**Kick-off memo: direct-drive stepping motor, 86 mm frame**

Machine builders ask us for a motor that turns a lead screw, belt pulley or index table directly, without gearing or a position sensor. We want to offer a two-phase stepping motor for this. We expect to sell 20,000 a year. It is a middle-priced product. We have our own lines, so tooling may cost money if it saves minutes in assembly.

**Performance**
- 1.8 degrees a step, and 5.09 N m holding torque with both phases on.
- 6 A and 0.35 ohm a phase, from a separate driver of the 100 V class.
- It must run to 1,500 rpm; torque may fall with speed.
- It may stand at full current for hours.

**Interfaces**
- NEMA 34 face: pilot 73 mm across and 1.5 mm high, four M5 screws on a 69.6 mm square.
- Shaft 12 h6, reaching 30 mm in front of the mounting face, with a 4 x 4 x 25 mm key at its end and an M4 thread in the end face.
- Four leads on a plug. They leave at the side of the body, near the rear.
- A place for the M4 ring terminal of the machine's protective earth.

**Loads on the shaft**
- 220 N radial at the middle of the key.
- 60 N axial.

**Limits**
- Body no more than 86 mm across the sides, as the frame size demands.
- At most 105 mm behind the mounting face, and nothing more than 60 mm from the shaft's axis at the lead exit. The flexible leads don't count.
- At most 2.8 kg, because some customers carry the motor on a moving axis.

**Environment**
Indoors in machinery, with dust, swarf and some spray: IP43. Insulation is to suit 250 V.

Please come back with a layout, the choice of processes, and an open list of what we can't be sure of before the first motors run.

# The design

**What decides the design**

A pulley load of 220 N acts 17.5 mm in front of the mounting face. Holding torque has to come from a body only 86 mm across, so the air gap must be very small. Everything that centres the rotor matters more than strength.

**1. 200 steps from 50 teeth**

A rotor with plain magnet poles needs 100 of them for 1.8 degrees. On a 51.8 mm rim each would be 1.63 mm wide, too fine to magnetise well. I choose a hybrid: ring magnets polarise toothed iron. With 50 teeth and four steps a tooth, a step is 360 / 50 / 4 = 1.8 degrees.

The stator has eight poles with six teeth each, at the rotor's 7.2 degree pitch. Poles stand 45 degrees apart, which is 6.25 pitches, so each is a quarter tooth off the last. Alternate poles form phases A and B, and successive poles of a phase are connected in opposite senses.

**2. Two magnets, four short cores**

One magnet of 48 x 16.4 mm has 1,598 mm² of face. In a 56 mm rotor with a single 2.5 mm magnet, it would feed a core with 4,350 mm² of rim. Two magnets and four cores of 12.5 mm bring that down to 2,034 mm² a core, so the teeth carry about twice the flux density. A 1 mm aluminium spacer fills the remaining length.

North and south cores must stand half a tooth apart. Each sheet has a tab for the shaft's keyway, set a quarter tooth from the middle of a gap. Turning a core over shifts its teeth by half a pitch, so one sheet form serves all four cores.

At 1,500 rpm the flux alternates at 25 x 50 = 1,250 Hz. Solid cores would lose too much to eddy currents, so rotor and stator are 0.5 mm electrical steel.

**3. Few turns of thick wire**

Each pole carries 20 turns of 0.95 mm wire in five layers. At 158 mm a turn, four coils in series are 12.6 m long: 0.0172 x 12.6 / 0.709 = 0.31 ohm. I allow 0.04 ohm for links and leads. Wire of 0.9 mm would give 0.34 ohm, and 0.38 at the plug, 0.03 too much.

Four wires side by side take 4.04 mm with their enamel. Slot sleeves with 1.15 mm walls would narrow to 4.02 mm, so the walls are 1.05 mm and leave 4.22 mm. Neighbouring coils stay about 2.9 mm apart, so the 2.8 mm slot opening is just free for a winding needle. A sixth layer would leave about 1 mm.

Standstill loss in the cold coils is 2 x 6² x 0.31 = 22 W. It leaves through the pressed stack, the shell and the flange.

**4. A steel tube holds the 0.1 mm air gap**

An exposed stack clamped between end caps saves a part, but leaves over a hundred sheet joints to seal. An aluminium tube is lighter, but carries no flux. The yoke narrows to 3.7 mm behind the middle of each slot, while half a pole neck is 4.75 mm. The steel shell adds 1.25 mm there, so I choose S355.

The stack is 0.07 mm tight in the shell. If the stack doesn't yield, hoop stress is 0.07 / 83 x 210,000 = 177 MPa, half the yield strength. The end caps' spigots are nominally 0.04 mm tight in the shell's ends. Their h7 can take 0.035 mm of that, so the shell's land and mouth still need limits that leave the air gap no play to lose. Each bearing pocket is 32 H7 and true to its spigot within 0.02 mm.

Both caps are die-cast A380. In cast iron their 0.18 kg or so would become 0.48 kg and use up the mass limit.

**5. Bearings inside the coil ends**

The shaft sets the bearing bore at 12 mm, so I take two shielded 6201s. Their centres are 74.5 mm apart, and the pulley load acts 25.5 mm in front of the first. The front bearing carries 220 x 100 / 74.5 = 295 N and the rear one 75 N, small against a dynamic rating near 7 kN. Bearings clear of the winding's cheeks and terminals would add about 11 mm and use nearly all the permitted length.

The shaft is stainless 303, which is practically non-magnetic and so doesn't short-circuit the magnets. Bending reaches about 35 MPa at the 11.6 mm grinding groove. Between the bearings the 16 mm seat bends about 0.003 mm, little of a 0.1 mm gap.

Two nested wave washers push the rotor forward with 100 N. A 60 N thrust to the rear doesn't lift it off the front pocket's floor. I estimate 69 N at the loose end of the tolerances.

**6. Four long screws and two dowels**

M4 x 90 screws run from flange to rear cap on a 75 mm circle, behind the stator's poles. Their heads lie 0.7 mm below the mounting face, and their counterbores cut the pilot's rim in four places. A 3 mm dowel in each cap finds an index hole in the stack before the spigot enters, so the housing goes together one way only.

**7. Leads, plug and earth**

Sixteen terminal pins in the rear insulator take the coil ends. A ring-shaped board is to link them, phase A on one copper layer and phase B on the other; its tracks aren't drawn yet. The AWG 18 leads are soldered to it, and a cable tie keeps pulls off the joints.

A cable gland standing 20 mm proud would reach 63 mm from the axis. A low moulded cover over a rubber bush reaches 52.6 mm. The bush's slot is 1.6 mm wide for 2 mm leads, so it seals them.

The earth screw sits in a pocket of the rear cap. The shell's ends are ground bright after painting, so caps, shell and stack share the earth.

**How the pieces are made**

- Caps: die-cast with draft, and with stock on turned faces, then turned, drilled and reamed; the rear one is also tapped.
- Shell: turned from tube, painted outside, ground at seats and ends.
- Sheets: stamped, with half-sheared pegs that interlock them. The last sheet of each stack is pierced and lies flat.
- Insulators: moulded PBT-GF30 V0, one form for both ends.
- Shaft: turned, milled and ground between centres.
- Outlet cover moulded in PA6-GF30 V0, bush in EPDM.
- Bought: bearings, magnets, washers, dowels, screws, key, terminal pins, tie, sleeve and plug.

**Assembly and service**

1. Press the stack into the shell from the rear. Finish bore, seats and ends in one holding.
2. Fit insulators and terminal pins, wind alternate poles, then the others. Solder on the board with its leads, and varnish.
3. Press the cores onto the shaft with retaining compound, and slip the spacer and the magnets, bedded in silicone, between them. Grind the rotor, magnetise both magnets at one pulse, press on the bearings.
4. Put dowel and wave washers into the rear cap, and the stator onto it.
5. Guide the rotor in, wrapped in 0.05 mm film. Draw the film out, fit the flange, tighten the screws.
6. Thread bush, cover and sleeve over the leads, then crimp the plug. Fit earth screw, key and label.

For new bearings, the key comes off first, then the flange and rotor come out to the front, and the rotor goes back in a fresh film. A new bush means a new plug.

**Check against the brief**

- 1.8 degrees: met.
- 5.09 N m: to be tested. I estimate 5.4 N m, only 6 per cent over, and magnets 50 K warmer lose about that much flux. This is the main risk: the hot torque must be worked out, and a stronger magnet chosen if it falls short.
- 6 A and 0.35 ohm: not shown yet. The coils give 0.31 ohm, and the allowance brings it to 0.31 + 0.04 = 0.35 at the plug, with about 25 W of loss when cold. Nothing is spare, so the board's tracks must be drawn and their resistance added up. A trial winding must show that the 2.9 mm or so between coils is enough for the needle.
- 1,500 rpm: to be tested. Back-EMF is about 5.09 / (1.41 x 6) x 157 = 94 V a phase, so the torque left on a 100 V driver must be calculated.
- Hours at full current: to be tested, once the winding's heat is worked out against the cable tie's 120 °C and the sleeve's 105 °C.
- 220 N radial: met, with 295 N on the front bearing against about 7 kN, and 35 MPa at the groove, or about 105 with its sharp corners, against 303's fatigue strength near 240.
- 60 N axial: met at the nominal 100 N preload; the 69 N low end is to be tested.
- NEMA 34 face, shaft, key and thread: met, with pilot 73 x 1.5, holes 5.5 on 69.6, shaft 12 x 30, key 4 x 4 x 25 and M4.
- Four leads on a plug, leaving near the rear, and the M4 earth point: met.
- Size: met at nominal sizes, with 92.2 of 105 mm in length and 52.6 of 60 mm at the outlet. The 86 mm across the sides is right at the limit, so the tolerances must lie wholly below it, and aren't in the model yet: the front flange's cast skirt may be up to 0.6 mm smaller, and the rear cap's turned rim up to 0.1 mm. A 0.8 mm ring terminal lifts the earth screw's head to about 93 mm, and its barrel reaches out past the 86 mm rim.
- 2.8 kg: met, at about 2.5 kg.
- IP43: to be tested. There is no lip seal; only the bearing's shield closes the shaft hole, and the tie screws' threaded holes run out through the rear face. If spray gets in, the front bearing must be a contact-sealed 2RS and the threads need sealant.
- 250 V and earth bond: to be tested on every motor. The board's nets must first be drawn over 1 mm apart.
- Cost: not costed; parts, tooling and assembly at 20,000 a year must be priced before release.

Without current only a small detent torque holds the shaft, about 0.13 N m by estimate. A vertical axis needs its own brake.

design.py (build123d, millimetres) builds the pieces and their assembly, and ends with product, the parts list, where each made piece names the folder of its shop programs. Its other words: bodies: what moves as one, the first standing still; joins: how the copies of a body hold; joints: a tree, each at 0 in the pose drawn; flexible: thin and springy; cables: drawn only; order: each copy with the way it comes from, and how far; show: about six seconds of the product at work; stands: false if it is held, hung or bolted down; mounted: what a wall, door or bench holds; tube: a soft hose that may be pinched shut; in_place: wound, tied or threaded where it sits; yearly: how many are made in a year; spec: the ratings, loads, sizes and flows of such a product; drives: what moves each axis; tools: tool points with their payload; tolerances: datums, sizes and fits that matter, by piece. Part 1 of 2:

FILE: design.py
"""Two-phase hybrid stepping motor, round 86 mm frame: 1.8 degree steps, 6 A and 0.35 ohm a phase, 5.09 N m holding.

Round pieces are built about z, which points to the rear; their y is up. A depth is measured from the mounting face.
"""
import math
from itertools import pairwise

from build123d import *


# Frame
BODY_D = 86
AXIS_HEIGHT = BODY_D / 2
MOTOR_LENGTH = 92.2
SHELL_FRONT, SHELL_REAR = 9, 81  # depths of the two seams
SHELL_D = 85.5
SHELL_LENGTH = SHELL_REAR - SHELL_FRONT
SHELL_BORE, SHELL_LAND = 83, 82.4  # the stator stops on the step between them
SHELL_MOUTH, MOUTH_LENGTH, MOUTH_TAPER = 83.2, 5, 1  # lets the stator pass without scoring
SPIGOT_LENGTH, SPIGOT_GRIP = 3, 0.04  # lightly pressed into the ground land and mouth: no play for the air gap to lose
LEAD_IN = 0.3

# Die castings
STOCK = 0.5  # on faces that are turned
DRAFT_OUT, DRAFT_IN = 2, 3
CAST_FILLET, ROOT_FILLET, SMALL_FILLET = 1.2, 0.8, 0.6
ROOM_D, HUB_D = 80, 39  # at the open end
RIB_WIDTH = 2.8
RELIEF_D, RELIEF_DEPTH = 25, 1  # keeps the pocket's floor off the inner ring

# Front flange: NEMA 34 mounting face
FLANGE_SQUARE, FLANGE_CORNER, FLANGE_THICK = 82.5, 6.5, 4.5
FLANGE_PARTING, FLANGE_EDGE = 3.5, 0.8
FLANGE_FLOOR = 2.5
MOUNT_PITCH, MOUNT_HOLE = 69.6, 5.5
PILOT_D, PILOT_HEIGHT = 73, 1.5
RECESS_INNER, RECESS_OUTER, RECESS_DEPTH, RECESS_RIB, RECESS_CORNER, RECESS_SLOPE = 35.4, 56.2, 0.9, 4.8, 1.2, 25
RECESS_BLEND = 0.5
FACE_HOLE, FACE_HOLE_CIRCLE = 2.5, 33.6
FACE_HOLE_DEPTH = 3
SHAFT_HOLE, NOTCH_D, NOTCH_WIDTH = 14.2, 15.4, 5
FLANGE_BOSS_TOP, GUSSET_REACH = 6.5, 26

# Tie screws: JIS B1111 M4 countersunk, tightened to 1.2 N m
TIE_CIRCLE, TIE_D, TIE_PITCH, TIE_HOLE, TIE_BOSS = 75, 4, 0.7, 4.3, 8.4
TIE_LENGTH, TIE_THREAD = 90, 20
TIE_HEAD, TIE_RIM, TIE_SINK, TIE_COUNTERBORE = 8, 0.3, 0.7, 8.6
TIE_ANGLES = (45, 135, 225, 315)
TIE_RECESS_TURNS = (20, 45, 30, 0)

# Dowels ISO 2338: one in each end cap finds the stator's single index hole before the spigot enters
DOWEL_D, DOWEL_LENGTH, DOWEL_DEPTH, DOWEL_ANGLE = 3, 24, 4, 270
DOWEL_SEAT, DOWEL_DRILL, DOWEL_DRILL_DEPTH, INDEX_HOLE = DOWEL_D - 0.02, 2.8, 4.6, 3.2

# Rear cap, from the rear seam
CAP_LENGTH, CAP_EDGE = MOTOR_LENGTH - SHELL_REAR, 0.5
CAP_FLOOR, CAP_BOSS_TOP, CAP_RIB_TOP = 8.2, 3, 4.5
CORED_HOLE, CORED_MOUTH = 2.8, 4.4  # lead the tapping drill and the screw
LEAD_NOTCH_WIDTH, LEAD_NOTCH_DEPTH = 12, 5.2
LUG_WIDTH, LUG_FOOT, SPOT_D, SPOT_HEIGHT = 7, 33.5, 4, 40  # under the outlet's screws
EARTH_ANGLE, EARTH_SEAT, EARTH_POCKET = 0, 8, 10  # for an M4 crimp ring terminal, whose barrel overhangs the rim
EARTH_PAD, EARTH_PAD_TOP = 14, 5.5
EARTH_D, EARTH_LENGTH, EARTH_HEAD, EARTH_HEAD_HEIGHT, EARTH_KEY = 4, 8, 7.6, 2.2, 2.5  # ISO 7380 M4
WASHER_BORE, WASHER_D, WASHER_THICK = 4.1, 7.6, 0.9  # DIN 127 B, pressed flat

# Bearings 6201-2Z and their preload spring: two nested wave washers, 100 N together and 70 N a mm
BEARING_BORE, BEARING_D, BEARING_WIDTH, INNER_RING_D, SHIELD_BORE, SHIELD_D = 12, 32, 10, 18.4, 18.8, 27.6
BALL_CIRCLE, BALL_D, BALL_PLAY = 22, 6, 0.02
POCKET_D = BEARING_D + 0.01  # H7
POCKET_LIMITS, POCKET_COAXIAL = [-0.01, 0.015], 0.02  # 32 H7, true to the spigot
FRONT_BEARING, REAR_BEARING = 3, 77.5  # depths
WAVE_D, WAVE_BORE, WAVE_THICK, WAVE_FITTED, WAVE_COUNT = 31.6, 26.4, 0.4, 1.6, 2  # each 3 high when free
WAVE_BITE = 0.3  # drawn so far into the ring and the floor that they press on
WAVE_ROOM = WAVE_FITTED + (WAVE_COUNT - 1) * WAVE_THICK
CAP_HUB_TOP = REAR_BEARING - SHELL_REAR + STOCK
CAP_POCKET_FLOOR = REAR_BEARING + BEARING_WIDTH + WAVE_ROOM - SHELL_REAR

# Stator
SHEET, STATOR_SHEETS, STACK_FRONT = 0.5, 112, 16
STACK = STATOR_SHEETS * SHEET
STACK_REAR = STACK_FRONT + STACK
STATOR_D = SHELL_BORE + 0.07  # pressed in
STATOR_BORE, AIR_GAP = 52, 0.1
POLES, POLE_TEETH, POLE_NECK = 8, 6, 9.5
POLE_PITCH = 360 / POLES
SHOE_BACK, YOKE_FLAT, YOKE_ARC, SLOT_OPENING, SLOT_CORNER = 28.9, 35.8, 37.8, 2.8, 0.5  # each shoe's wing is nearly as thick as the two teeth it feeds
PEG_D, PEG_HEIGHT, PEG_GRIP = 2, 0.25, 0.02  # half-sheared pegs interlock the sheets
STATOR_PEGS, STATOR_PEG_RADIUS = 4, 32

# Rotor
TEETH, GAP_WIDTH, GAP_DEPTH = 50, 1.85, 1.1
TOOTH_PITCH = 360 / TEETH
STEP = TOOTH_PITCH / 4
ROTOR_D = STATOR_BORE - 2 * AIR_GAP
ROTOR_BORE, CORE_SHEETS, ROTOR_PEGS, ROTOR_PEG_RADIUS = 16, 25, 5, 17
CORE = CORE_SHEETS * SHEET
ROTOR_BORE_LIMITS = [-0.03, 0.025]  # as punched: the widest bore still grips the smallest seat
TAB_WIDTH, TAB_TIP, TAB_CORNER = 3.94, 6.7, 0.3  # keys each sheet to the shaft, a quarter of a tooth off a gap's middle
MAGNET_D, MAGNET_BORE, MAGNET_THICK = 48, 16.4, 2.5  # soft adhesive in the wide bore gives as the hot shaft grows
MIDDLE_SPACER_D, SLIP_BORE, MIDDLE_SPACER = 46, ROTOR_BORE + 0.2, 1
MAGNET_DEPTHS = (STACK_FRONT + CORE, STACK_REAR - CORE - MAGNET_THICK)
MIDDLE_DEPTH = MAGNET_DEPTHS[0] + MAGNET_THICK + CORE
CORES = (  # depth, and whether it is turned over, which moves its teeth by half a tooth: north, south, south, north
    (STACK_FRONT, False),
    (MIDDLE_DEPTH - CORE, True),
    (MIDDLE_DEPTH + MIDDLE_SPACER, True),
    (STACK_REAR - CORE, False),
)
SHAFT_TURN = -3 * STEP

# Shaft: 12 h6 end with a DIN 6885 keyway and a centre hole tapped M4
SHAFT_D, SHAFT_OUT, SHAFT_CHAMFER = 12, 30, 0.5
JOURNAL_D = BEARING_BORE + 0.01  # k5
SEAT_D, SEAT_TAPER = ROTOR_BORE + 0.05, 1  # ground; the cores are pressed on, and its end is the rear bearing's shoulder
TAB_FLOOR = TAB_TIP - 0.2  # of the keyway along the seat
COLLAR_D, COLLAR_FRONT = 17.5, FRONT_BEARING + BEARING_WIDTH
SHAFT_REAR = REAR_BEARING + BEARING_WIDTH
RUNOUT_WIDTH, RUNOUT_D = 1.5, 11.6  # for the grinding wheel
KEY_SIZE, KEYWAY_DEPTH, KEY_CHAMFER = 4, 2.5, 0.25
KEYWAY_WIDTH = KEY_SIZE - 0.02  # P9
KEY_LENGTH = 25
END_THREAD, END_COUNTERSINK, END_DRILL, CENTRE_ANGLE = 4, 5.6, 3.3, 60
END_THREAD_DEPTH, END_DRILL_DEPTH, REAR_CENTRE = 8, 11, 3.5

# Insulators, from the face of the stack
SLEEVE_PLAY, SLEEVE_WALL, SLEEVE_DRAFT, SLEEVE_LENGTH = 0.05, 1.05, 0.5, STACK / 2 - 0.25
SADDLE, SADDLE_EDGE, CHEEK_HEIGHT, CHEEK_OVERLAP = 1.5, 1, 8.8, 0.2
PIN_D, PIN_RADIUS, PIN_HEIGHT = 2, 38, 11  # their points and the terminals' lead the board on
START_GROOVE, START_OFFSET = 1.6, 1
SCREW_RELIEF, RELIEF_WALL = 4.2, 1  # the outer cheek curves round the screws, between them and the coils

# Coils: 4 x 5 = 20 turns of 158 mm; four coils make 0.31 ohm, and a phase with its links and leads 0.35.
# Neighbouring coils stay 2.9 apart, and so leave the whole opening free for the needle.
WIRE_D, WIRE_PITCH, LANES, LAYERS = 0.95, 1.01, 4, 5  # the turns lie enamel to enamel
FIRST_LAYER, FIRST_BEND, TAIL_BEND, FINISH_BEND, CROSS_ANGLE, CROSS_BEND = 6.63, 1.5, 1, 4, 14, 4
CROSSOVER = WIRE_PITCH / math.tan(math.radians(CROSS_ANGLE))
FIRST_LANE = (SHOE_BACK + YOKE_FLAT - (LANES - 1) * WIRE_PITCH) / 2
COIL_HEIGHT = SADDLE + LAYERS * WIRE_PITCH

# Terminal pins, in posts over the wings of each pole's shoe. They hold by their knurled shanks, which are drawn plain
TERMINAL_D, TERMINAL_LENGTH, TERMINAL_PROUD, TERMINAL_SEAT, POST_D = 1, 8, 0.6, 0.99, 3.2
TERMINAL_RADIAL, TERMINAL_SIDE = 27, 7
COIL_START, COIL_FINISH = (TERMINAL_RADIAL, -TERMINAL_SIDE), (TERMINAL_RADIAL, TERMINAL_SIDE)

# Connection board: its nets lie over 1 apart, for 250 V
BOARD_D, BOARD_BORE, BOARD_THICK, BOARD_NOTCH, PIN_NOTCH = 76, 44, 1.6, 6.4, 2.4
BOARD_DEPTH = STACK_REAR + CHEEK_HEIGHT
TERMINAL_FOOT = CHEEK_HEIGHT + BOARD_THICK + TERMINAL_PROUD - TERMINAL_LENGTH
TERMINAL_HOLE, LEAD_HOLE = 1.3, 1.5
LEAD_PAD_PITCH, LEAD_PAD_HEIGHT = 3.5, 24  # inside the coils, with free air under the joints
LEAD_ROW = (-1.5, -0.5, 0.5, 1.5)

# Cable tie that binds the leads to the board, so that a pull doesn't reach their joints
STRAP_WIDTH, STRAP_THICK, STRAP_HEAD, STRAP_HEIGHT = 2.5, 1, (5, 4.7, 3.6), 33.1
STRAP_SPAN, STRAP_GAP, STRAP_SLOT = 7.8, 1.6, (1.4, 3.1)  # drawn tight, it sinks 0.4 into the leads

# Lead outlet and its bush: z up from the motor's axis, y to the rear
OUTLET_WIDTH, OUTLET_LENGTH, OUTLET_TOP, OUTLET_KNEE, OUTLET_TOP_WIDTH = 34.6, 17.2, 51.2, 43, 26
OUTLET_LEAN, OUTLET_SHOULDER, OUTLET_EDGE, OUTLET_WALL, MOULD_DRAFT = 4, 3.5, 1.5, 2, 1
OUTLET_DEPTH = MOTOR_LENGTH - OUTLET_LENGTH / 2
OUTLET_FOOT = math.sqrt((BODY_D / 2) ** 2 - (OUTLET_WIDTH / 2) ** 2)
PANEL_WIDTH, PANEL_TOP = 19.4, 45
OUTLET_SCREW_PITCH, OUTLET_SCREW_SEAT, OUTLET_COUNTERBORE, OUTLET_SCREW_HOLE, WELL_EDGE = 26, 46, 6.4, 3.4, 0.3
OUTLET_SCREW_D, OUTLET_SCREW_LENGTH, OUTLET_SCREW_HEAD, OUTLET_HEAD_HEIGHT = 3, 10, 5.6, 2.4  # ISO 7045 M3, with thread locker
OUTLET_SCREW_DEPTH = SHELL_REAR + CAP_LENGTH / 2
OUTLET_BOSS = 9.6
COLLAR_BEAD_D, COLLAR_BEAD_HEIGHT, BEAD_CROWN, BEAD_FOOT = 13, 1.4, 0.8, 0.5
BUSH_NECK, BUSH_WIDTH, BUSH_LENGTH, BUSH_SQUEEZE, BUSH_SOCKET, TONGUE_FOOT = 11.8, 15.4, 12.6, 1.3, 45.5, 39.5
LEAD_SLOT = 1.6  # a fifth narrower than the leads, which it seals

# Leads AWG 18 (UL 3266: 300 V, 125 C) in a PVC sleeve, and their plug
LEAD_D, LEAD_PITCH = 2, 2.1
HOSE_D, HOSE_WALL, LOOP_RADIUS, LOOP_HEIGHT = 10, 0.5, 13, 101
HOSE_END, FLOOR_BEND, FLOOR_TURN = 25, 12, 20
PLUG_PITCH, PLUG_WIDTH, PLUG_LENGTH, PLUG_HEIGHT, PLUG_DEPTH = 3.96, 15.8, 13.5, 5.6, 60

# Rating label, left blank
LABEL_FRONT, LABEL_LENGTH, LABEL_ARC, LABEL_THICK = 29.5, 23.5, 44, 0.2

ON_BASE = (Align.CENTER, Align.CENTER, Align.MIN)
FROM_AXIS = (Align.MIN, Align.CENTER)


def lean(height, angle):
    return height * math.tan(math.radians(angle))


def polar(radius, angle):
    return radius * math.cos(math.radians(angle)), radius * math.sin(math.radians(angle))


def section(corners, rounded=(), radius=CAST_FILLET, plane=Plane.XZ):
    """A closed outline, by default of (radius, z) for a revolve; the corners in `rounded` are filleted."""
    with BuildSketch(plane) as outline:
        Polygon(*corners, align=None)
        if rounded:
            fillet([v for v in outline.vertices() if any(math.dist((v.X, v.Y), c) < 1e-6 for c in rounded)], radius)
    return outline.sketch


TIE_PLACES = [polar(TIE_CIRCLE / 2, angle) for angle in TIE_ANGLES]
DOWEL_PLACE = polar(TIE_CIRCLE / 2, DOWEL_ANGLE)
EARTH_PLACE = polar(TIE_CIRCLE / 2, EARTH_ANGLE)  # behind the yoke: a screw of any length passes the board and the coils


def cored_pocket(relief, seat, mouth):
    """Section of a bearing pocket as cast, with stock to bore"""
    wall = POCKET_D / 2 - STOCK / 2
    corners = [(RELIEF_D / 2 - STOCK, relief), (wall - lean(abs(mouth - seat), DRAFT_IN), seat)]
    return section([(0, relief), corners[0], (RELIEF_D / 2, seat), corners[1], (wall, mouth), (0, mouth)], corners, ROOT_FILLET)


def roots(room, floor):
    """The edges of a casting's room that lie on its floor or rise from it."""
    return [edge for edge in room.edges() if any(abs(v.Z - floor) < 1e-6 for v in edge.vertices())]


def dowel_hole():
    """Reamed, with a lead-in; its mouth at z = 0, and its floor toward -z"""
    seat, drill = DOWEL_SEAT / 2, DOWEL_DRILL / 2
    with BuildPart() as hole:
        revolve(section([(0, 0), (seat + LEAD_IN, 0), (seat, -LEAD_IN), (seat, -DOWEL_DEPTH), (drill, -DOWEL_DEPTH),
                         (drill, -DOWEL_DRILL_DEPTH), (0, -DOWEL_DRILL_DEPTH - lean(drill, 20))]), Axis.Z)
    return hole.part


def flange_room():
    """The room for the coil ends in the front flange, round its hub, gussets and bosses"""
    height, floor = COLLAR_FRONT - FLANGE_FLOOR, Plane.XY.offset(FLANGE_FLOOR)
    with BuildPart() as room:
        revolve(section([(ROOM_D / 2 - lean(height, DRAFT_OUT), FLANGE_FLOOR), (ROOM_D / 2, COLLAR_FRONT), (HUB_D / 2, COLLAR_FRONT),
                         (HUB_D / 2 + lean(height, DRAFT_IN), FLANGE_FLOOR)]), Axis.Z)
        with BuildPart(mode=Mode.SUBTRACT):
            with BuildSketch(floor):
                with PolarLocations(HUB_D / 2 - 2, len(TIE_ANGLES), TIE_ANGLES[0]):
                    Rectangle((TIE_CIRCLE - HUB_D) / 2, RIB_WIDTH, align=FROM_AXIS)
            extrude(amount=height, taper=DRAFT_IN)
            revolve(section([(0, COLLAR_FRONT - 1), (HUB_D / 2 - 1, COLLAR_FRONT - 1), (GUSSET_REACH, FLANGE_BOSS_TOP),
                             (TIE_CIRCLE / 2, FLANGE_BOSS_TOP), (TIE_CIRCLE / 2, 0), (0, 0)]), Axis.Z, mode=Mode.INTERSECT)
            with BuildSketch(floor):
                with Locations(*TIE_PLACES, DOWEL_PLACE):
                    Circle(TIE_BOSS / 2)
            extrude(amount=FLANGE_BOSS_TOP - FLANGE_FLOOR, taper=2 * DRAFT_IN)
        fillet(roots(room, FLANGE_FLOOR), ROOT_FILLET)
    return room.part


def flange_casting():
    """The front flange as it leaves the die; z = 0 is the finished mounting face."""
    shoulder, end = SHELL_FRONT + STOCK, SHELL_FRONT + SPIGOT_LENGTH + STOCK
    pilot, spigot = PILOT_D / 2 + STOCK, SHELL_LAND / 2 + STOCK
    seat, relief = FRONT_BEARING + STOCK, FRONT_BEARING - RELIEF_DEPTH
    with BuildPart() as casting:
        # Square plate, drafted both ways from the parting
        for z in (-STOCK, FLANGE_THICK):
            with BuildSketch(Plane.XY.offset(FLANGE_PARTING)):
                RectangleRounded(FLANGE_SQUARE, FLANGE_SQUARE, FLANGE_CORNER)
            extrude(amount=z - FLANGE_PARTING, taper=DRAFT_OUT)
        fillet(casting.edges().group_by(Axis.Z)[-1], FLANGE_EDGE)
        # Pilot, round skirt and spigot
        revolve(section([
            (0, -PILOT_HEIGHT), (pilot - lean(PILOT_HEIGHT, DRAFT_IN), -PILOT_HEIGHT), (pilot, -STOCK),
            (BODY_D / 2 - lean(FLANGE_PARTING + STOCK, DRAFT_OUT), -STOCK), (BODY_D / 2, FLANGE_PARTING),
            (BODY_D / 2 - lean(shoulder - FLANGE_PARTING, DRAFT_OUT), shoulder), (spigot, shoulder),
            (spigot - lean(SPIGOT_LENGTH, DRAFT_IN), end), (GUSSET_REACH, end), (GUSSET_REACH, COLLAR_FRONT), (0, COLLAR_FRONT),
        ]), Axis.Z)
        level = casting.edges().filter_by(GeomType.CIRCLE).filter_by_position(Axis.Z, FLANGE_THICK - 0.01, FLANGE_THICK + 0.01)
        fillet([edge for edge in level if edge.radius > FLANGE_CORNER], SMALL_FILLET)
        add(flange_room(), mode=Mode.SUBTRACT)
        revolve(cored_pocket(relief, seat, COLLAR_FRONT), Axis.Z, mode=Mode.SUBTRACT)
        # Shaft hole with four notches
        pilot_face = Plane.XY.offset(-PILOT_HEIGHT)
        with BuildSketch(pilot_face):
            Rectangle(NOTCH_WIDTH, 2 * NOTCH_D)
            Rectangle(2 * NOTCH_D, NOTCH_WIDTH)
            Circle(NOTCH_D / 2, mode=Mode.INTERSECT)
        extrude(amount=PILOT_HEIGHT + relief, taper=DRAFT_IN, mode=Mode.SUBTRACT)
        with BuildSketch(pilot_face):
            Circle(SHAFT_HOLE / 2)
        extrude(amount=PILOT_HEIGHT + relief, taper=DRAFT_IN, mode=Mode.SUBTRACT)
        # Four curved recesses between diagonal ribs
        with BuildSketch(pilot_face) as recesses:
            Circle(RECESS_OUTER / 2)
            Circle(RECESS_INNER / 2, mode=Mode.SUBTRACT)
            for angle in TIE_ANGLES[:2]:
                Rectangle(BODY_D, RECESS_RIB, rotation=angle, mode=Mode.SUBTRACT)
            fillet(recesses.vertices(), RECESS_CORNER)
        extrude(amount=RECESS_DEPTH, taper=RECESS_SLOPE, mode=Mode.SUBTRACT)
        floors = casting.faces().filter_by_position(Axis.Z, RECESS_DEPTH - PILOT_HEIGHT - 0.01, RECESS_DEPTH - PILOT_HEIGHT + 0.01).filter_by(Plane.XY)
        rims = [wire for wire in casting.faces().sort_by(Axis.Z)[0].inner_wires() if wire.length > math.pi * RECESS_INNER / 2]
        fillet([edge for shape in (*floors, *rims) for edge in shape.edges()], RECESS_BLEND)
        # Four small cored holes
        with BuildSketch(pilot_face):
            with PolarLocations(FACE_HOLE_CIRCLE / 2, len(TIE_ANGLES), TIE_ANGLES[0]):
                Circle(FACE_HOLE / 2)
        extrude(amount=FACE_HOLE_DEPTH, taper=DRAFT_IN, mode=Mode.SUBTRACT)
    return casting.part


def make_front_flange():
    spigot, end, outside = (SHELL_LAND + SPIGOT_GRIP) / 2, SHELL_FRONT + SPIGOT_LENGTH, FLANGE_SQUARE
    with BuildPart() as flange:
        add(flange_casting())
        # Mounting face and pilot
        revolve(section([(PILOT_D / 2 - LEAD_IN, -PILOT_HEIGHT), (PILOT_D / 2, LEAD_IN - PILOT_HEIGHT), (PILOT_D / 2, 0),
                         (outside, 0), (outside, -PILOT_HEIGHT)]), Axis.Z, mode=Mode.SUBTRACT)
        # Spigot and shoulder for the shell
        revolve(section([(GUSSET_REACH, end), (spigot - LEAD_IN, end), (spigot, end - LEAD_IN), (spigot, SHELL_FRONT),
                         (outside, SHELL_FRONT), (outside, STACK_FRONT), (GUSSET_REACH, STACK_FRONT)]), Axis.Z, mode=Mode.SUBTRACT)
        # Bearing pocket
        revolve(section([(0, FRONT_BEARING), (POCKET_D / 2, FRONT_BEARING), (POCKET_D / 2, COLLAR_FRONT - STOCK),
                         (POCKET_D / 2 + STOCK, COLLAR_FRONT), (0, COLLAR_FRONT)]), Axis.Z, mode=Mode.SUBTRACT)
        # Mounting holes
        with Locations(Plane.YX), GridLocations(MOUNT_PITCH, MOUNT_PITCH, 2, 2):
            CounterSinkHole(MOUNT_HOLE / 2, MOUNT_HOLE / 2 + LEAD_IN, FLANGE_THICK, counter_sink_angle=90)
        # Sunk seats of the tie screws
        with Locations(Plane.YX.offset(-TIE_SINK - TIE_RIM)), Locations(*TIE_PLACES):
            CounterSinkHole(TIE_HOLE / 2, TIE_HEAD / 2, FLANGE_BOSS_TOP, counter_sink_angle=90)
            Cylinder(TIE_COUNTERBORE / 2, FLANGE_THICK, align=ON_BASE, mode=Mode.SUBTRACT)
        with Locations(Plane.YX.offset(PILOT_HEIGHT)), Locations(*TIE_PLACES):
            CounterSinkHole(TIE_COUNTERBORE / 2, TIE_COUNTERBORE / 2 + LEAD_IN, PILOT_HEIGHT, counter_sink_angle=90)
        with Locations((*DOWEL_PLACE, FLANGE_BOSS_TOP)):
            add(dowel_hole(), mode=Mode.SUBTRACT)
    return flange.part


def earth_slot(width, z):
    """The outline of the earth terminal's pocket, or of the pad behind it: from the screw out through the rim."""
    with BuildSketch(Plane.XY.offset(z)) as slot:
        SlotCenterPoint(polar(BODY_D / 2, EARTH_ANGLE), EARTH_PLACE, width)
    return slot.sketch


def cored_mouth():
    """The cast countersink of a tapped hole; its rim at z = 0, narrowing toward -z"""
    with BuildPart() as mouth:
        Cone(CORED_HOLE / 2 - LEAD_IN, CORED_MOUTH / 2, (CORED_MOUTH - CORED_HOLE) / 2 + LEAD_IN, align=(Align.CENTER, Align.CENTER, Align.MAX))
    return mouth.part


def cap_outside():
    """The rear cap's outer form in the die, from the parting on; z = 0 is the finished shoulder."""
    rim = BODY_D / 2 + STOCK / 2
    with BuildPart() as outside:
        revolve(section([(0, -STOCK), (rim + lean(CAP_LENGTH + STOCK, DRAFT_OUT), -STOCK), (rim, CAP_LENGTH), (0, CAP_LENGTH)]), Axis.Z)
        # Pocket of the earth terminal, and the lead-in of its screw
        with BuildPart(mode=Mode.SUBTRACT) as pocket:
            extrude(earth_slot(EARTH_POCKET, EARTH_SEAT), amount=CAP_LENGTH - EARTH_SEAT, taper=-2 * DRAFT_IN)
            fillet(pocket.edges().group_by(Axis.Z)[0], SMALL_FILLET)
        with Locations((*EARTH_PLACE, EARTH_SEAT)):
            add(cored_mouth(), mode=Mode.SUBTRACT)
    return outside.part


def cap_room():
    """The room for the board and the leads in the rear cap, round its hub, ribs and bosses"""
    end, floor = -SPIGOT_LENGTH - STOCK, Plane.XY.offset(CAP_FLOOR)
    with BuildPart() as room:
        revolve(section([(ROOM_D / 2 - lean(CAP_FLOOR - end, DRAFT_OUT), CAP_FLOOR), (ROOM_D / 2, end), (0, end), (0, CAP_HUB_TOP),
                         (HUB_D / 2, CAP_HUB_TOP), (HUB_D / 2 + lean(CAP_FLOOR - CAP_HUB_TOP, DRAFT_IN), CAP_FLOOR)]), Axis.Z)
        # Ribs, and bosses for the screws and the dowel
        with BuildSketch(floor):
            with PolarLocations(HUB_D / 2 - 1, len(TIE_ANGLES), TIE_ANGLES[0]):
                Rectangle((TIE_CIRCLE - HUB_D) / 2, RIB_WIDTH, align=FROM_AXIS)
        extrude(amount=CAP_RIB_TOP - CAP_FLOOR, taper=DRAFT_IN, mode=Mode.SUBTRACT)
        with BuildSketch(floor):
            with Locations(*TIE_PLACES, DOWEL_PLACE, EARTH_PLACE):
                Circle(TIE_BOSS / 2)
        extrude(amount=CAP_BOSS_TOP - CAP_FLOOR, taper=DRAFT_IN, mode=Mode.SUBTRACT)
        # Pad behind the earth terminal
        extrude(earth_slot(EARTH_PAD, CAP_FLOOR), amount=EARTH_PAD_TOP - CAP_FLOOR, taper=DRAFT_IN, mode=Mode.SUBTRACT)
        # Lugs for the outlet's screws
        with BuildSketch(floor):
            with Locations((0, LUG_FOOT)), GridLocations(OUTLET_SCREW_PITCH, 0, 2, 1):
                Rectangle(LUG_WIDTH, SPOT_HEIGHT - LUG_FOOT, align=(Align.CENTER, Align.MIN))
        extrude(amount=CAP_LENGTH / 2 - OUTLET_SCREW_D - CAP_FLOOR, taper=DRAFT_IN, mode=Mode.SUBTRACT)
        fillet(roots(room, CAP_FLOOR), ROOT_FILLET)
        on_pad = room.edges().filter_by(GeomType.CIRCLE).filter_by_position(Axis.Z, EARTH_PAD_TOP - 0.01, EARTH_PAD_TOP + 0.01)
        fillet(on_pad.sort_by(SortBy.RADIUS)[0], ROOT_FILLET)
    return room.part


def cap_casting():
    """The rear cap as it leaves the die."""
    end, seat, relief = -SPIGOT_LENGTH - STOCK, CAP_POCKET_FLOOR - STOCK, CAP_POCKET_FLOOR + RELIEF_DEPTH / 2
    with BuildPart() as casting:
        add(cap_outside())
        with BuildSketch(Plane.XY.offset(-STOCK)):
            Circle(SHELL_MOUTH / 2 + STOCK)
        extrude(amount=-SPIGOT_LENGTH, taper=DRAFT_IN)
        add(cap_room(), mode=Mode.SUBTRACT)
        revolve(cored_pocket(relief, seat, CAP_HUB_TOP), Axis.Z, mode=Mode.SUBTRACT)
        # Cored leads for the tapped holes
        with BuildSketch(Plane.XY.offset(CAP_BOSS_TOP)):
            with Locations(*TIE_PLACES):
                Circle(CORED_HOLE / 2)
        extrude(amount=CAP_FLOOR + 1 - CAP_BOSS_TOP, taper=DRAFT_IN, mode=Mode.SUBTRACT)
        with Locations(Plane.YX.offset(-CAP_BOSS_TOP)), Locations(*TIE_PLACES):
            add(cored_mouth(), mode=Mode.SUBTRACT)
        # Notch for the leads
        mouth = LEAD_NOTCH_WIDTH / 2 + lean(LEAD_NOTCH_DEPTH - end, DRAFT_IN)
        corners = [(LEAD_NOTCH_WIDTH / 2, LEAD_NOTCH_DEPTH), (-LEAD_NOTCH_WIDTH / 2, LEAD_NOTCH_DEPTH)]
        notch = section([*corners, (-mouth, end), (mouth, end)], corners, plane=Plane.XZ.offset(-LUG_FOOT))
        extrude(notch, amount=LEAD_NOTCH_WIDTH, dir=(0, 1, 0), mode=Mode.SUBTRACT)
    return casting.part


def make_rear_cap():
    spigot, rim, end = (SHELL_MOUTH + SPIGOT_GRIP) / 2, BODY_D / 2, -SPIGOT_LENGTH
    with BuildPart() as cap:
        add(cap_casting())
        # Spigot, shoulder and rim
        revolve(section([
            (GUSSET_REACH, end), (spigot - LEAD_IN, end), (spigot, end + LEAD_IN), (spigot, 0), (rim, 0),
            (rim, CAP_LENGTH - CAP_EDGE), (rim - CAP_EDGE, CAP_LENGTH), (BODY_D, CAP_LENGTH), (BODY_D, 2 * end), (GUSSET_REACH, 2 * end),
        ]), Axis.Z, mode=Mode.SUBTRACT)
        # Bearing pocket
        revolve(section([(0, CAP_POCKET_FLOOR), (POCKET_D / 2, CAP_POCKET_FLOOR), (POCKET_D / 2, CAP_HUB_TOP + STOCK),
                         (POCKET_D / 2 + STOCK, CAP_HUB_TOP), (0, CAP_HUB_TOP)]), Axis.Z, mode=Mode.SUBTRACT)
        # M4 for the tie screws and the earth screw
        with Locations(Plane.XY.offset(CAP_LENGTH)), Locations(*TIE_PLACES, EARTH_PLACE):
            Hole(TIE_D / 2, CAP_LENGTH - CAP_BOSS_TOP)
        with Locations(Location((*DOWEL_PLACE, CAP_BOSS_TOP), (180, 0, 0))):
            add(dowel_hole(), mode=Mode.SUBTRACT)
        # Spot-faced M3 for the outlet
        with Locations(Plane((0, SPOT_HEIGHT, CAP_LENGTH / 2), x_dir=(1, 0, 0), z_dir=(0, 1, 0))), GridLocations(OUTLET_SCREW_PITCH, 0, 2, 1):
            Hole(OUTLET_SCREW_D / 2, SPOT_HEIGHT - LUG_FOOT)
            Cylinder(SPOT_D / 2, SPOT_D, align=ON_BASE, mode=Mode.SUBTRACT)
    return cap.part


def make_shell():
    step, land, bore, mouth = STACK_FRONT - SHELL_FRONT, SHELL_LAND / 2, SHELL_BORE / 2, SHELL_MOUTH / 2
    with BuildPart() as shell:
        revolve(section([
            (SHELL_D / 2, 0), (SHELL_D / 2, SHELL_LENGTH), (mouth + LEAD_IN, SHELL_LENGTH), (mouth, SHELL_LENGTH - LEAD_IN),
            (mouth, SHELL_LENGTH - MOUTH_LENGTH), (bore, SHELL_LENGTH - MOUTH_LENGTH - MOUTH_TAPER),
            (bore, step), (land, step), (land, LEAD_IN), (land + LEAD_IN, 0),
        ]), Axis.Z)
    return shell.part


def slot_ring(inset):
    """The eight winding slots, so far inside the iron."""
    with BuildSketch() as slots:
        RegularPolygon(YOKE_FLAT - inset, POLES, major_radius=False, rotation=POLE_PITCH / 2)
        Circle(YOKE_ARC - inset, mode=Mode.INTERSECT)
        RegularPolygon(SHOE_BACK + inset, POLES, major_radius=False, rotation=POLE_PITCH / 2, mode=Mode.SUBTRACT)
        with PolarLocations(0, POLES):
            Rectangle(STATOR_D, POLE_NECK + 2 * inset, align=FROM_AXIS, mode=Mode.SUBTRACT)
        fillet(slots.vertices(), SLOT_CORNER)
    return slots.sketch


def slot_openings(width):
    """The gaps between the pole shoes, through which the winding needle passes."""
    with BuildSketch() as openings:
        with PolarLocations(STATOR_BORE / 2 - 1, POLES, POLE_PITCH / 2):
            Rectangle(YOKE_FLAT - STATOR_BORE / 2 - 1, width, align=FROM_AXIS)
    return openings.sketch


STATOR_GAP_ANGLES = [pole * POLE_PITCH + (gap - (POLE_TEETH - 2) / 2) * TOOTH_PITCH for pole in range(POLES) for gap in range(POLE_TEETH - 1)]
ROTOR_GAP_ANGLES = [gap * TOOTH_PITCH + STEP for gap in range(TEETH)]
STATOR_PEG_PLACES = [polar(STATOR_PEG_RADIUS, k * 360 / STATOR_PEGS) for k in range(STATOR_PEGS)]
ROTOR_PEG_PLACES = [polar(ROTOR_PEG_RADIUS, k * 360 / ROTOR_PEGS) for k in range(ROTOR_PEGS)]


def tooth_gaps(radius, angles):
    with BuildSketch() as gaps:
        with Locations(*[Location(polar(radius, angle), angle) for angle in angles]):
            SlotOverall(2 * GAP_DEPTH, GAP_WIDTH)
    return gaps.sketch


def stator_outline():
    with BuildSketch() as outline:
        Circle(STATOR_D / 2)
        Circle(STATOR_BORE / 2, mode=Mode.SUBTRACT)
        add(slot_ring(0), mode=Mode.SUBTRACT)
        add(slot_openings(SLOT_OPENING), mode=Mode.SUBTRACT)
        add(tooth_gaps(STATOR_BORE / 2, STATOR_GAP_ANGLES), mode=Mode.SUBTRACT)
        with Locations(*TIE_PLACES):
            Circle(TIE_HOLE / 2, mode=Mode.SUBTRACT)
        with Locations(DOWEL_PLACE):
            Circle(INDEX_HOLE / 2, mode=Mode.SUBTRACT)
    return outline.sketch


def rotor_outline():
    with BuildSketch() as outline:
        Circle(ROTOR_D / 2)
        Circle(ROTOR_BORE / 2, mode=Mode.SUBTRACT)
        with Locations((TAB_TIP, 0)):
            RectangleRounded(TAB_WIDTH, TAB_WIDTH, TAB_CORNER, align=FROM_AXIS)
        add(tooth_gaps(ROTOR_D / 2, ROTOR_GAP_ANGLES), mode=Mode.SUBTRACT)
    return outline.sketch


def lamination(outline, pegs, last):
    """One sheet, whose pegs press into the pits of the next; the last of a stack is pierced instead, and lies flat."""
    with BuildPart() as sheet:
        extrude(outline, amount=SHEET)
        with Locations(*pegs):
            Cylinder(PEG_D / 2, SHEET if last else PEG_HEIGHT, align=ON_BASE, mode=Mode.SUBTRACT)
        if not last:
            with Locations(Plane.XY.offset(SHEET)), Locations(*pegs):
                Cylinder((PEG_D + PEG_GRIP) / 2, PEG_HEIGHT, align=ON_BASE)
    return sheet.part


def make_stator_sheet():
    return lamination(stator_outline(), STATOR_PEG_PLACES, last=False)


def make_stator_end_sheet():
    """The front sheet of the stack, whose chamfer leads the rotor into the bore"""
    with BuildPart() as sheet:
        add(lamination(stator_outline(), STATOR_PEG_PLACES, last=True))
        with Locations((0, 0, SHEET - LEAD_IN)):
            Cone(STATOR_BORE / 2, STATOR_BORE / 2 + LEAD_IN, LEAD_IN, align=ON_BASE, mode=Mode.SUBTRACT)
    return sheet.part


def make_rotor_sheet():
    return lamination(rotor_outline(), ROTOR_PEG_PLACES, last=False)


def make_rotor_end_sheet():
    return lamination(rotor_outline(), ROTOR_PEG_PLACES, last=True)


def octagon(flat, bottom, top, widening):
    """A prism with a flat toward each pole: `flat` from the axis at z = 0, drafted so that it widens or narrows upward."""
    with BuildPart() as prism:
        for z in (bottom, top):
            with BuildSketch(Plane.XY.offset(z)):
                RegularPolygon(flat + widening * lean(z, SLEEVE_DRAFT), POLES, major_radius=False, rotation=POLE_PITCH / 2)
        loft()
    return prism.part


def yoke_side(inset, bottom, top, widening):
    """The same along the back of the slots, with their round corners."""
    arc = [YOKE_ARC - inset + widening * lean(z, SLEEVE_DRAFT) for z in (bottom, top)]
    with BuildPart() as prism:
        add(octagon(YOKE_FLAT - inset, bottom, top, widening))
        with Locations((0, 0, bottom)):
            Cone(*arc, top - bottom, align=ON_BASE, mode=Mode.INTERSECT)
    return prism.part


def screw_ways(d, widening):
    """A drafted column behind each pole, where a screw or a dowel may pass."""
    with BuildPart() as ways:
        with PolarLocations(TIE_CIRCLE / 2, POLES):
            Cone(d / 2, d / 2 + widening * lean(PIN_HEIGHT, SLEEVE_DRAFT), PIN_HEIGHT, align=ON_BASE)
    return ways.part


def winding_room():
    """What the insulator leaves free for copper: the slots, and the channel over the pole ends."""
    inset = SLEEVE_PLAY + SLEEVE_WALL
    top, tip = (POLE_NECK / 2 + inset - lean(z, SLEEVE_DRAFT) for z in (SADDLE, -SLEEVE_LENGTH))
    corners = [(top, SADDLE), (-top, SADDLE)]
    with BuildPart(mode=Mode.PRIVATE) as saddle:
        profile = section([*corners, (-tip, -SLEEVE_LENGTH), (tip, -SLEEVE_LENGTH)], corners, SADDLE_EDGE, Plane.YZ.offset(STATOR_BORE / 2))
        extrude(profile, amount=YOKE_ARC - STATOR_BORE / 2, dir=(1, 0, 0))
    with BuildPart() as room:
        add(yoke_side(inset, -SLEEVE_LENGTH, PIN_HEIGHT, 1))
        add(octagon(SHOE_BACK + inset, -SLEEVE_LENGTH, PIN_HEIGHT, -1), mode=Mode.SUBTRACT)
        with PolarLocations(0, POLES):
            add(saddle.part, mode=Mode.SUBTRACT)
        add(screw_ways(SCREW_RELIEF + 2 * RELIEF_WALL, -1), mode=Mode.SUBTRACT)
    return room.part


def needle_ways():
    with BuildPart() as ways:
        with BuildSketch(Plane.XY.offset(PIN_HEIGHT)):
            add(slot_openings(SLOT_OPENING + 2 * lean(PIN_HEIGHT + SLEEVE_LENGTH, SLEEVE_DRAFT)))
        extrude(amount=PIN_HEIGHT + SLEEVE_LENGTH, dir=(0, 0, -1), taper=SLEEVE_DRAFT)
    return ways.part


def make_insulator():
    """Lines half the length of the slots, and carries the coil ends between two cheeks"""
    with BuildPart() as insulator:
        # Cheeks and guide pins
        add(yoke_side(-CHEEK_OVERLAP, 0, CHEEK_HEIGHT, -1))
        add(octagon(SHOE_BACK - CHEEK_OVERLAP, 0, CHEEK_HEIGHT, 1), mode=Mode.SUBTRACT)
        add(octagon(FIRST_LANE, COIL_HEIGHT, CHEEK_HEIGHT, 1), mode=Mode.SUBTRACT)
        add(screw_ways(SCREW_RELIEF, 1), mode=Mode.SUBTRACT)
        with BuildPart(mode=Mode.PRIVATE) as pin:
            Cone(PIN_D / 2 + lean(PIN_HEIGHT, SLEEVE_DRAFT), PIN_D / 2, PIN_HEIGHT, align=ON_BASE)
            chamfer(pin.edges().sort_by(Axis.Z)[-1], LEAD_IN)
        with PolarLocations(PIN_RADIUS, POLES, POLE_PITCH / 2):
            add(pin.part)
        # Posts for the terminal pins, against the inner cheek
        with BuildPart(mode=Mode.PRIVATE) as post:
            with BuildSketch():
                Circle(POST_D / 2)
                Rectangle(FIRST_LANE - TERMINAL_RADIAL, POST_D, align=FROM_AXIS)
            extrude(amount=COIL_HEIGHT, taper=SLEEVE_DRAFT)
            with Locations((0, 0, TERMINAL_FOOT)):
                Cylinder(TERMINAL_SEAT / 2, COIL_HEIGHT, align=ON_BASE, mode=Mode.SUBTRACT)
        with PolarLocations(0, POLES), Locations(COIL_START, COIL_FINISH):
            add(post.part)
        # Slot sleeves
        extrude(slot_ring(SLEEVE_PLAY), amount=SLEEVE_LENGTH, dir=(0, 0, -1), taper=SLEEVE_DRAFT)
        add(winding_room(), mode=Mode.SUBTRACT)
        add(needle_ways(), mode=Mode.SUBTRACT)
        # Grooves that lead each coil's start inward
        with BuildSketch(Plane.XY.offset(COIL_HEIGHT)):
            with PolarLocations(0, POLES), Locations((SHOE_BACK, START_OFFSET)):
                Rectangle(2 * START_GROOVE, START_GROOVE)
        extrude(amount=COIL_HEIGHT - SADDLE, dir=(0, 0, -1), taper=MOULD_DRAFT, mode=Mode.SUBTRACT)
    return insulator.part


def coil_route():
    """Corners of the wire's centre line, and the bend radius at each. The pole lies along x; z = 0 is the front of the stack.

    Each turn crosses over to the next along one side, a layer at a time. Each end is wrapped twice round its terminal, and drawn
    as a hook
    """
    turns = [(FIRST_LANE + lane * WIRE_PITCH, layer) for layer in range(LAYERS) for lane in range(LANES)[::(-1) ** layer]]
    side = [FIRST_LAYER + layer * WIRE_PITCH for layer in range(LAYERS + 1)]
    over = [SADDLE + (layer + 0.5) * WIRE_PITCH for layer in range(LAYERS + 1)]
    bend = [*(FIRST_BEND + layer * WIRE_PITCH for layer in range(LAYERS)), FINISH_BEND]
    last_lane, top, wrap, reach = turns[-1][0], STACK + over[-1], (TERMINAL_D + WIRE_D) / 2, (TERMINAL_D + WIRE_PITCH) / 2

    def hook(terminal, *corners):
        return [((terminal[0] + u * reach, terminal[1] + v * reach, top), wrap) for u, v in corners]

    route = hook(COIL_START, (0, 1), (-1, 1), (-1, -1), (1, -1))
    route += [((x, START_OFFSET, z), TAIL_BEND)
              for x, z in ((TERMINAL_RADIAL + reach, top), (TERMINAL_RADIAL + reach, STACK + over[0]), (FIRST_LANE, STACK + over[0]))]
    for (x, layer), (next_x, next_layer) in pairwise([*turns, (last_lane, LAYERS)]):
        cross = STACK / 2 + CROSSOVER * (LAYERS - 1 - layer - next_layer)
        route += [((x, y * side[layer], z), bend[layer]) for y, z in ((-1, STACK + over[layer]), (-1, -over[layer]), (1, -over[layer]))]
        route += [((x, side[layer], cross), CROSS_BEND), ((next_x, side[next_layer], cross + CROSSOVER), CROSS_BEND),
                  ((next_x, side[next_layer], STACK + over[next_layer]), bend[next_layer])]
    route += [((last_lane, TERMINAL_SIDE - reach, top), TAIL_BEND), *hook(COIL_FINISH, (-1, -1), (-1, 1), (1, 1), (1, 0))]
    corners, radii = zip(*route)
    return corners, radii[1:-1]


def make_coil():
    corners, radii = coil_route()
    with BuildPart() as coil:
        with BuildLine():
            path = FilletPolyline(*corners, radius=radii)
        with BuildSketch(Plane(corners[0], z_dir=path.wire() % 0)):
            Circle(WIRE_D / 2)
        sweep(path=path.wire())
    return coil.part


def board_outline():
    with BuildSketch() as outline:
        Circle(BOARD_D / 2)
        Circle(BOARD_BORE / 2, mode=Mode.SUBTRACT)
        with Locations(*TIE_PLACES, DOWEL_PLACE, EARTH_PLACE):
            Circle(BOARD_NOTCH / 2, mode=Mode.SUBTRACT)
        with PolarLocations(PIN_RADIUS, POLES, POLE_PITCH / 2):
            Circle(PIN_NOTCH / 2, mode=Mode.SUBTRACT)
        with Locations((0, STRAP_HEIGHT)), GridLocations(STRAP_SPAN + STRAP_THICK, 0, 2, 1):
            SlotOverall(STRAP_SLOT[1], STRAP_SLOT[0], rotation=90, mode=Mode.SUBTRACT)
    return outline.sketch


LEAD_PADS = [(place * LEAD_PAD_PITCH, LEAD_PAD_HEIGHT) for place in LEAD_ROW]


def make_connection_board():
    with BuildPart() as board:
        extrude(board_outline(), amount=BOARD_THICK)
        with PolarLocations(0, POLES), Locations(COIL_START, COIL_FINISH):
            Hole(TERMINAL_HOLE / 2, BOARD_THICK)
        with Locations(*LEAD_PADS):
            Hole(LEAD_HOLE / 2, BOARD_THICK)
    return board.part


def make_shaft():
    """z = 0 is the mounting face."""
    end, journal, seat, collar, runout = SHAFT_D / 2, JOURNAL_D / 2, SEAT_D / 2, COLLAR_D / 2, RUNOUT_D / 2
    drilled, sink = END_DRILL_DEPTH - SHAFT_OUT, (END_COUNTERSINK - END_THREAD) / 2 / lean(1, CENTRE_ANGLE / 2)
    with BuildPart() as shaft:
        revolve(section([
            (0, -SHAFT_OUT), (end - SHAFT_CHAMFER, -SHAFT_OUT), (end, SHAFT_CHAMFER - SHAFT_OUT), (end, FRONT_BEARING - 1),
            (journal, FRONT_BEARING), (journal, COLLAR_FRONT - RUNOUT_WIDTH), (runout, COLLAR_FRONT - RUNOUT_WIDTH), (runout, COLLAR_FRONT),
            (collar, COLLAR_FRONT), (collar, STACK_FRONT), (seat, STACK_FRONT), (seat, REAR_BEARING - SEAT_TAPER),
            (seat - LEAD_IN, REAR_BEARING), (runout, REAR_BEARING), (runout, REAR_BEARING + RUNOUT_WIDTH),
            (journal, REAR_BEARING + RUNOUT_WIDTH), (journal, SHAFT_REAR - SHAFT_CHAMFER), (journal - SHAFT_CHAMFER, SHAFT_REAR),
            (REAR_CENTRE / 2, SHAFT_REAR), (0, SHAFT_REAR - REAR_CENTRE / 2 / lean(1, CENTRE_ANGLE / 2)),
        ]), Axis.Z)
        # Tapped centre hole
        revolve(section([
            (0, -SHAFT_OUT), (END_COUNTERSINK / 2, -SHAFT_OUT), (END_THREAD / 2, sink - SHAFT_OUT), (END_THREAD / 2, END_THREAD_DEPTH - SHAFT_OUT),
            (END_DRILL / 2, END_THREAD_DEPTH - SHAFT_OUT), (END_DRILL / 2, drilled), (0, drilled + lean(END_DRILL / 2, 20)),
        ]), Axis.Z, mode=Mode.SUBTRACT)
        # Keyway, open at the end
        with BuildSketch(Plane.YZ.offset(end - KEYWAY_DEPTH)):
            with Locations((0, -SHAFT_OUT)):
                SlotOverall(2 * KEY_LENGTH, KEYWAY_WIDTH, rotation=90)
        extrude(amount=KEY_SIZE, mode=Mode.SUBTRACT)
        # Keyway for the cores' tabs, open at the rear
        with BuildSketch(Plane.YZ.offset(TAB_FLOOR)):
            SlotCenterPoint((0, REAR_BEARING), (0, STACK_FRONT), KEYWAY_WIDTH)
        extrude(amount=KEY_SIZE, mode=Mode.SUBTRACT)
    return shaft.part


def ring(outside, bore, thick, edge=0):
    with BuildPart() as plain:
        with BuildSketch():
            Circle(outside / 2)
            Circle(bore / 2, mode=Mode.SUBTRACT)
        extrude(amount=thick)
        if edge:
            chamfer(plain.edges().filter_by(GeomType.CIRCLE), edge)
    return plain.part


def make_middle_spacer():
    return ring(MIDDLE_SPACER_D, SLIP_BORE, MIDDLE_SPACER)


def outlet_form(inset, end_lean, edge):
    """The outlet's hood before it is fitted to the body, or the room so far inside it."""
    foot, top = OUTLET_FOOT - 1, OUTLET_TOP - inset
    slope = math.atan2((OUTLET_WIDTH - OUTLET_TOP_WIDTH) / 2, OUTLET_TOP - OUTLET_KNEE)
    knee = OUTLET_WIDTH / 2 - inset - lean(OUTLET_KNEE - OUTLET_FOOT, MOULD_DRAFT)
    half = [(OUTLET_WIDTH / 2 - inset + lean(1, MOULD_DRAFT), foot), (knee, OUTLET_KNEE - inset * math.tan(slope / 2)),
            (OUTLET_TOP_WIDTH / 2 - inset * math.tan(math.pi / 4 - slope / 2), top)]
    front = [*half, *[(-x, z) for x, z in reversed(half)]]
    end = [(OUTLET_LENGTH / 2 - inset - lean(z - OUTLET_FOOT, end_lean), z) for z in (foot, top + 1)]
    with BuildPart() as form:
        extrude(section(front, front[1:-1], OUTLET_SHOULDER - inset), amount=OUTLET_LENGTH, both=True)
        extrude(section([*end, *[(-y, z) for y, z in reversed(end)]], plane=Plane.YZ), amount=OUTLET_WIDTH, both=True, mode=Mode.INTERSECT)
        ends = [face for face in form.faces() if abs(face.normal_at().Y) > 0.9]
        fillet([rim for face in ends for rim in face.edges() if rim.center().Z > foot + 0.1], edge)
    return form.part


OUTLET_SCREW_PLACES = [(side * OUTLET_SCREW_PITCH / 2, OUTLET_SCREW_DEPTH - OUTLET_DEPTH) for side in (-1, 1)]


def outlet_hollow():
    """The room under the hood, less two screw bosses with their holes"""
    with BuildPart() as hollow:
        add(outlet_form(OUTLET_WALL, MOULD_DRAFT, OUTLET_WALL / 5))
        with BuildSketch(Plane.XY.offset(OUTLET_TOP)):
            with Locations(*OUTLET_SCREW_PLACES):
                Circle(OUTLET_BOSS / 2)
        extrude(amount=OUTLET_FOOT - 1 - OUTLET_TOP, taper=MOULD_DRAFT, mode=Mode.SUBTRACT)
        with BuildSketch(Plane.XY.offset(OUTLET_FOOT)):
            with Locations(*OUTLET_SCREW_PLACES):
                Circle(OUTLET_SCREW_HOLE / 2 + lean(OUTLET_SCREW_SEAT - OUTLET_FOOT, MOULD_DRAFT))
        extrude(amount=OUTLET_SCREW_SEAT - OUTLET_FOOT, taper=MOULD_DRAFT)
        with Locations((0, 0, OUTLET_TOP - OUTLET_WALL)):
            Cylinder(BUSH_NECK / 2, OUTLET_WALL, align=ON_BASE)
    return hollow.part


def make_outlet_cover():
    with BuildPart() as cover:
        add(outlet_form(0, OUTLET_LEAN, OUTLET_EDGE))
        add(outlet_hollow(), mode=Mode.SUBTRACT)
        # Saddle
        Cylinder(BODY_D / 2, 2 * OUTLET_LENGTH, rotation=(90, 0, 0), mode=Mode.SUBTRACT)
        # Upright panel in the front face
        face = lean(PANEL_TOP - OUTLET_FOOT, OUTLET_LEAN) - OUTLET_LENGTH / 2
        panel = [(face + lean(z - PANEL_TOP, MOULD_DRAFT / 2), z) for z in (OUTLET_FOOT, OUTLET_TOP)]
        extrude(section([*panel, (-OUTLET_LENGTH, OUTLET_TOP), (-OUTLET_LENGTH, OUTLET_FOOT)], plane=Plane.YZ),
                amount=PANEL_WIDTH / 2, both=True, mode=Mode.SUBTRACT)
        # Screw wells
        with BuildSketch(Plane.XY.offset(OUTLET_TOP)):
            with Locations(*OUTLET_SCREW_PLACES):
                Circle(OUTLET_COUNTERBORE / 2)
        extrude(amount=OUTLET_SCREW_SEAT - OUTLET_TOP, taper=MOULD_DRAFT, mode=Mode.SUBTRACT)
        wells = cover.faces().filter_by(GeomType.CONE).filter_by_position(Axis.Z, OUTLET_SCREW_SEAT, OUTLET_TOP)
        fillet([edge for well in wells for edge in well.edges() if edge.center().Z > OUTLET_SCREW_SEAT + 0.1], WELL_EDGE)
    return cover.part

def bush_passage():
    """A slot that seals the four leads side by side, and over it the socket of the sleeve."""
    with BuildPart() as passage:
        with BuildSketch(Plane.XY.offset(TONGUE_FOOT)):
            SlotCenterToCenter((len(LEAD_ROW) - 1) * LEAD_PITCH, LEAD_SLOT)
        extrude(amount=BUSH_SOCKET - TONGUE_FOOT)
        with Locations((0, 0, BUSH_SOCKET)):
            Cylinder(HOSE_D / 2, OUTLET_TOP + COLLAR_BEAD_HEIGHT - BUSH_SOCKET, align=ON_BASE)
    return passage.part


def make_lead_bush():
    """Drawn higher than its room, so that the cover squeezes it onto the body and round the leads."""
    crown = OUTLET_TOP + COLLAR_BEAD_HEIGHT
    bead = [(COLLAR_BEAD_D / 2, OUTLET_TOP), (COLLAR_BEAD_D / 2, crown)]
    with BuildPart() as bush:
        # Pad on the body, and a tongue in the cap's notch
        with BuildSketch(Plane.XY.offset(TONGUE_FOOT)):
            RectangleRounded(BUSH_WIDTH, BUSH_LENGTH, OUTLET_WALL)
        extrude(amount=OUTLET_TOP - OUTLET_WALL + BUSH_SQUEEZE - TONGUE_FOOT)
        Cylinder(BODY_D / 2, 2 * BUSH_LENGTH, rotation=(90, 0, 0), mode=Mode.SUBTRACT)
        with BuildSketch(Plane.XY.offset(TONGUE_FOOT)):
            RectangleRounded(LEAD_NOTCH_WIDTH, LEAD_NOTCH_DEPTH, CAST_FILLET)
        extrude(amount=BUSH_SOCKET - TONGUE_FOOT)
        # Neck and collar
        revolve(section([(0, BUSH_SOCKET), (BUSH_NECK / 2, BUSH_SOCKET), (BUSH_NECK / 2, OUTLET_TOP), *bead, (0, crown)], bead[:1], BEAD_FOOT), Axis.Z)
        fillet(bush.edges().sort_by(Axis.Z)[-1], BEAD_CROWN)
        add(bush_passage(), mode=Mode.SUBTRACT)
    return bush.part


def make_label():
    with BuildPart() as label:
        strip = Plane.XZ.rotated((0, 0, 90 - LABEL_ARC / 2))
        with BuildSketch(strip):
            with Locations((SHELL_D / 2, 0)):
                Rectangle(LABEL_THICK, LABEL_LENGTH, align=Align.MIN)
        revolve(axis=Axis.Z, revolution_arc=LABEL_ARC)
    return label.part


# Bought parts


def make_magnet():
    return ring(MAGNET_D, MAGNET_BORE, MAGNET_THICK, LEAD_IN)


def make_bearing_inner_ring():
    with BuildPart() as inner:
        add(ring(INNER_RING_D, BEARING_BORE, BEARING_WIDTH, LEAD_IN))
        with Locations((0, 0, BEARING_WIDTH / 2)):
            Torus(BALL_CIRCLE / 2, BALL_D / 2 + BALL_PLAY, mode=Mode.SUBTRACT)
    return inner.part


def make_bearing_outer_ring():
    """With both shields, and its balls drawn as one ring"""
    with BuildPart() as outer:
        add(ring(BEARING_D, SHIELD_BORE, BEARING_WIDTH, 2 * LEAD_IN))
        with Locations((0, 0, BEARING_WIDTH / 2)):
            Torus(BALL_CIRCLE / 2, BALL_D / 2)
        with Locations((0, 0, 0), (0, 0, BEARING_WIDTH)):
            Cylinder(SHIELD_D / 2, 2 * LEAD_IN, mode=Mode.SUBTRACT)
    return outer.part


def make_wave_washer():
    """Three waves."""
    wave = (WAVE_FITTED - WAVE_THICK) / 2 + WAVE_BITE
    rims = [Edge.make_spline([(*polar(d / 2, a), wave + wave * math.cos(math.radians(3 * a))) for a in range(0, 360, 10)], periodic=True)
            for d in (WAVE_BORE, WAVE_D)]
    with BuildPart() as washer:
        extrude(Face.make_surface_from_curves(*rims), amount=WAVE_THICK, dir=(0, 0, 1))
    return washer.part


def plain_pin(d, length, point):
    with BuildPart() as pin:
        Cylinder(d / 2, length, align=ON_BASE)
        chamfer(pin.edges().filter_by(GeomType.CIRCLE), point)
    return pin.part


def make_dowel():
    return plain_pin(DOWEL_D, DOWEL_LENGTH, LEAD_IN)


def make_terminal_pin():
    return plain_pin(TERMINAL_D, TERMINAL_LENGTH, LEAD_IN)


def make_lead_tie():
    """Closed round the leads and the board's web, with its tail cut off; z = 0 is the board's rear face"""
    loop = (STRAP_SPAN, STRAP_GAP + BOARD_THICK)
    with BuildPart() as tie:
        with Locations(((STRAP_SPAN + STRAP_THICK) / 2, 0, STRAP_GAP)):
            Box(*STRAP_HEAD, align=ON_BASE)
        fillet(tie.edges().filter_by(Axis.Z), STRAP_THICK)
        with BuildSketch(Plane.XZ):
            with Locations((0, (STRAP_GAP - BOARD_THICK) / 2)):
                RectangleRounded(*(size + 2 * STRAP_THICK for size in loop), STRAP_THICK + LEAD_IN)
                RectangleRounded(*loop, LEAD_IN, mode=Mode.SUBTRACT)
        extrude(amount=STRAP_WIDTH / 2, both=True)
    return tie.part


def make_key():
    """Its square end at z = 0, its underside at x = 0."""
    with BuildPart() as key:
        with BuildSketch(Plane.YZ):
            SlotOverall(2 * KEY_LENGTH, KEY_SIZE, rotation=90)
        extrude(amount=KEY_SIZE)
        chamfer([edge for face in key.faces().filter_by(Axis.X) for edge in face.edges()], KEY_CHAMFER)
        split(bisect_by=Plane.XY)
    return key.part


def cross_recess(across, top):
    with BuildPart() as recess:
        with BuildSketch(Plane.XY.offset(top)):
            Rectangle(across, across / 4.5)
            Rectangle(across / 4.5, across)
            RegularPolygon(across / 3, 4)
        extrude(amount=-across / 2)
        with Locations((0, 0, top - across / 2)):
            Cone(across / 8, across / 2, across / 2, align=ON_BASE, mode=Mode.INTERSECT)
    return recess.part


def make_tie_screw():
    """The top of the head at z = 0."""
    shank = TIE_D / 2
    with BuildPart() as screw:
        revolve(section([(0, 0), (TIE_HEAD / 2, 0), (TIE_HEAD / 2, -TIE_RIM), (shank, shank - TIE_HEAD / 2 - TIE_RIM),
                         (shank, 0.4 - TIE_LENGTH), (shank - 0.4, -TIE_LENGTH), (0, -TIE_LENGTH)]), Axis.Z)
        add(cross_recess(1.1 * TIE_D, 0), mode=Mode.SUBTRACT)
    return screw.part


def domed_screw(d, length, head, height, dome):
    crown = [(head / 2, height)]
    with BuildPart() as screw:
        revolve(section([(0, height), *crown, (head / 2, 0), (d / 2, 0), (d / 2, 0.12 * d - length), (0.38 * d, -length), (0, -length)],
                        crown, dome), Axis.Z)
    return screw.part


def make_outlet_screw():
    with BuildPart() as screw:
        add(domed_screw(OUTLET_SCREW_D, OUTLET_SCREW_LENGTH, OUTLET_SCREW_HEAD, OUTLET_HEAD_HEIGHT, dome=1.2))
        add(cross_recess(OUTLET_SCREW_D, OUTLET_HEAD_HEIGHT), mode=Mode.SUBTRACT)
    return screw.part


def make_earth_screw():
    with BuildPart() as screw:
        add(domed_screw(EARTH_D, EARTH_LENGTH, EARTH_HEAD, EARTH_HEAD_HEIGHT, dome=1.9))
        with BuildSketch(Plane.XY.offset(EARTH_HEAD_HEIGHT)):
            RegularPolygon(EARTH_KEY / 2, 6, major_radius=False)
        extrude(amount=-0.6 * EARTH_HEAD_HEIGHT, mode=Mode.SUBTRACT)
    return screw.part


def make_earth_washer():
    with BuildPart() as washer:
        add(ring(WASHER_D, WASHER_BORE, WASHER_THICK))
        with Locations(Location((WASHER_D / 2, 0, WASHER_THICK / 2), (30, 0, 0))):
            Box(WASHER_D / 2, WASHER_THICK / 3, 4 * WASHER_THICK, mode=Mode.SUBTRACT)
    return washer.part
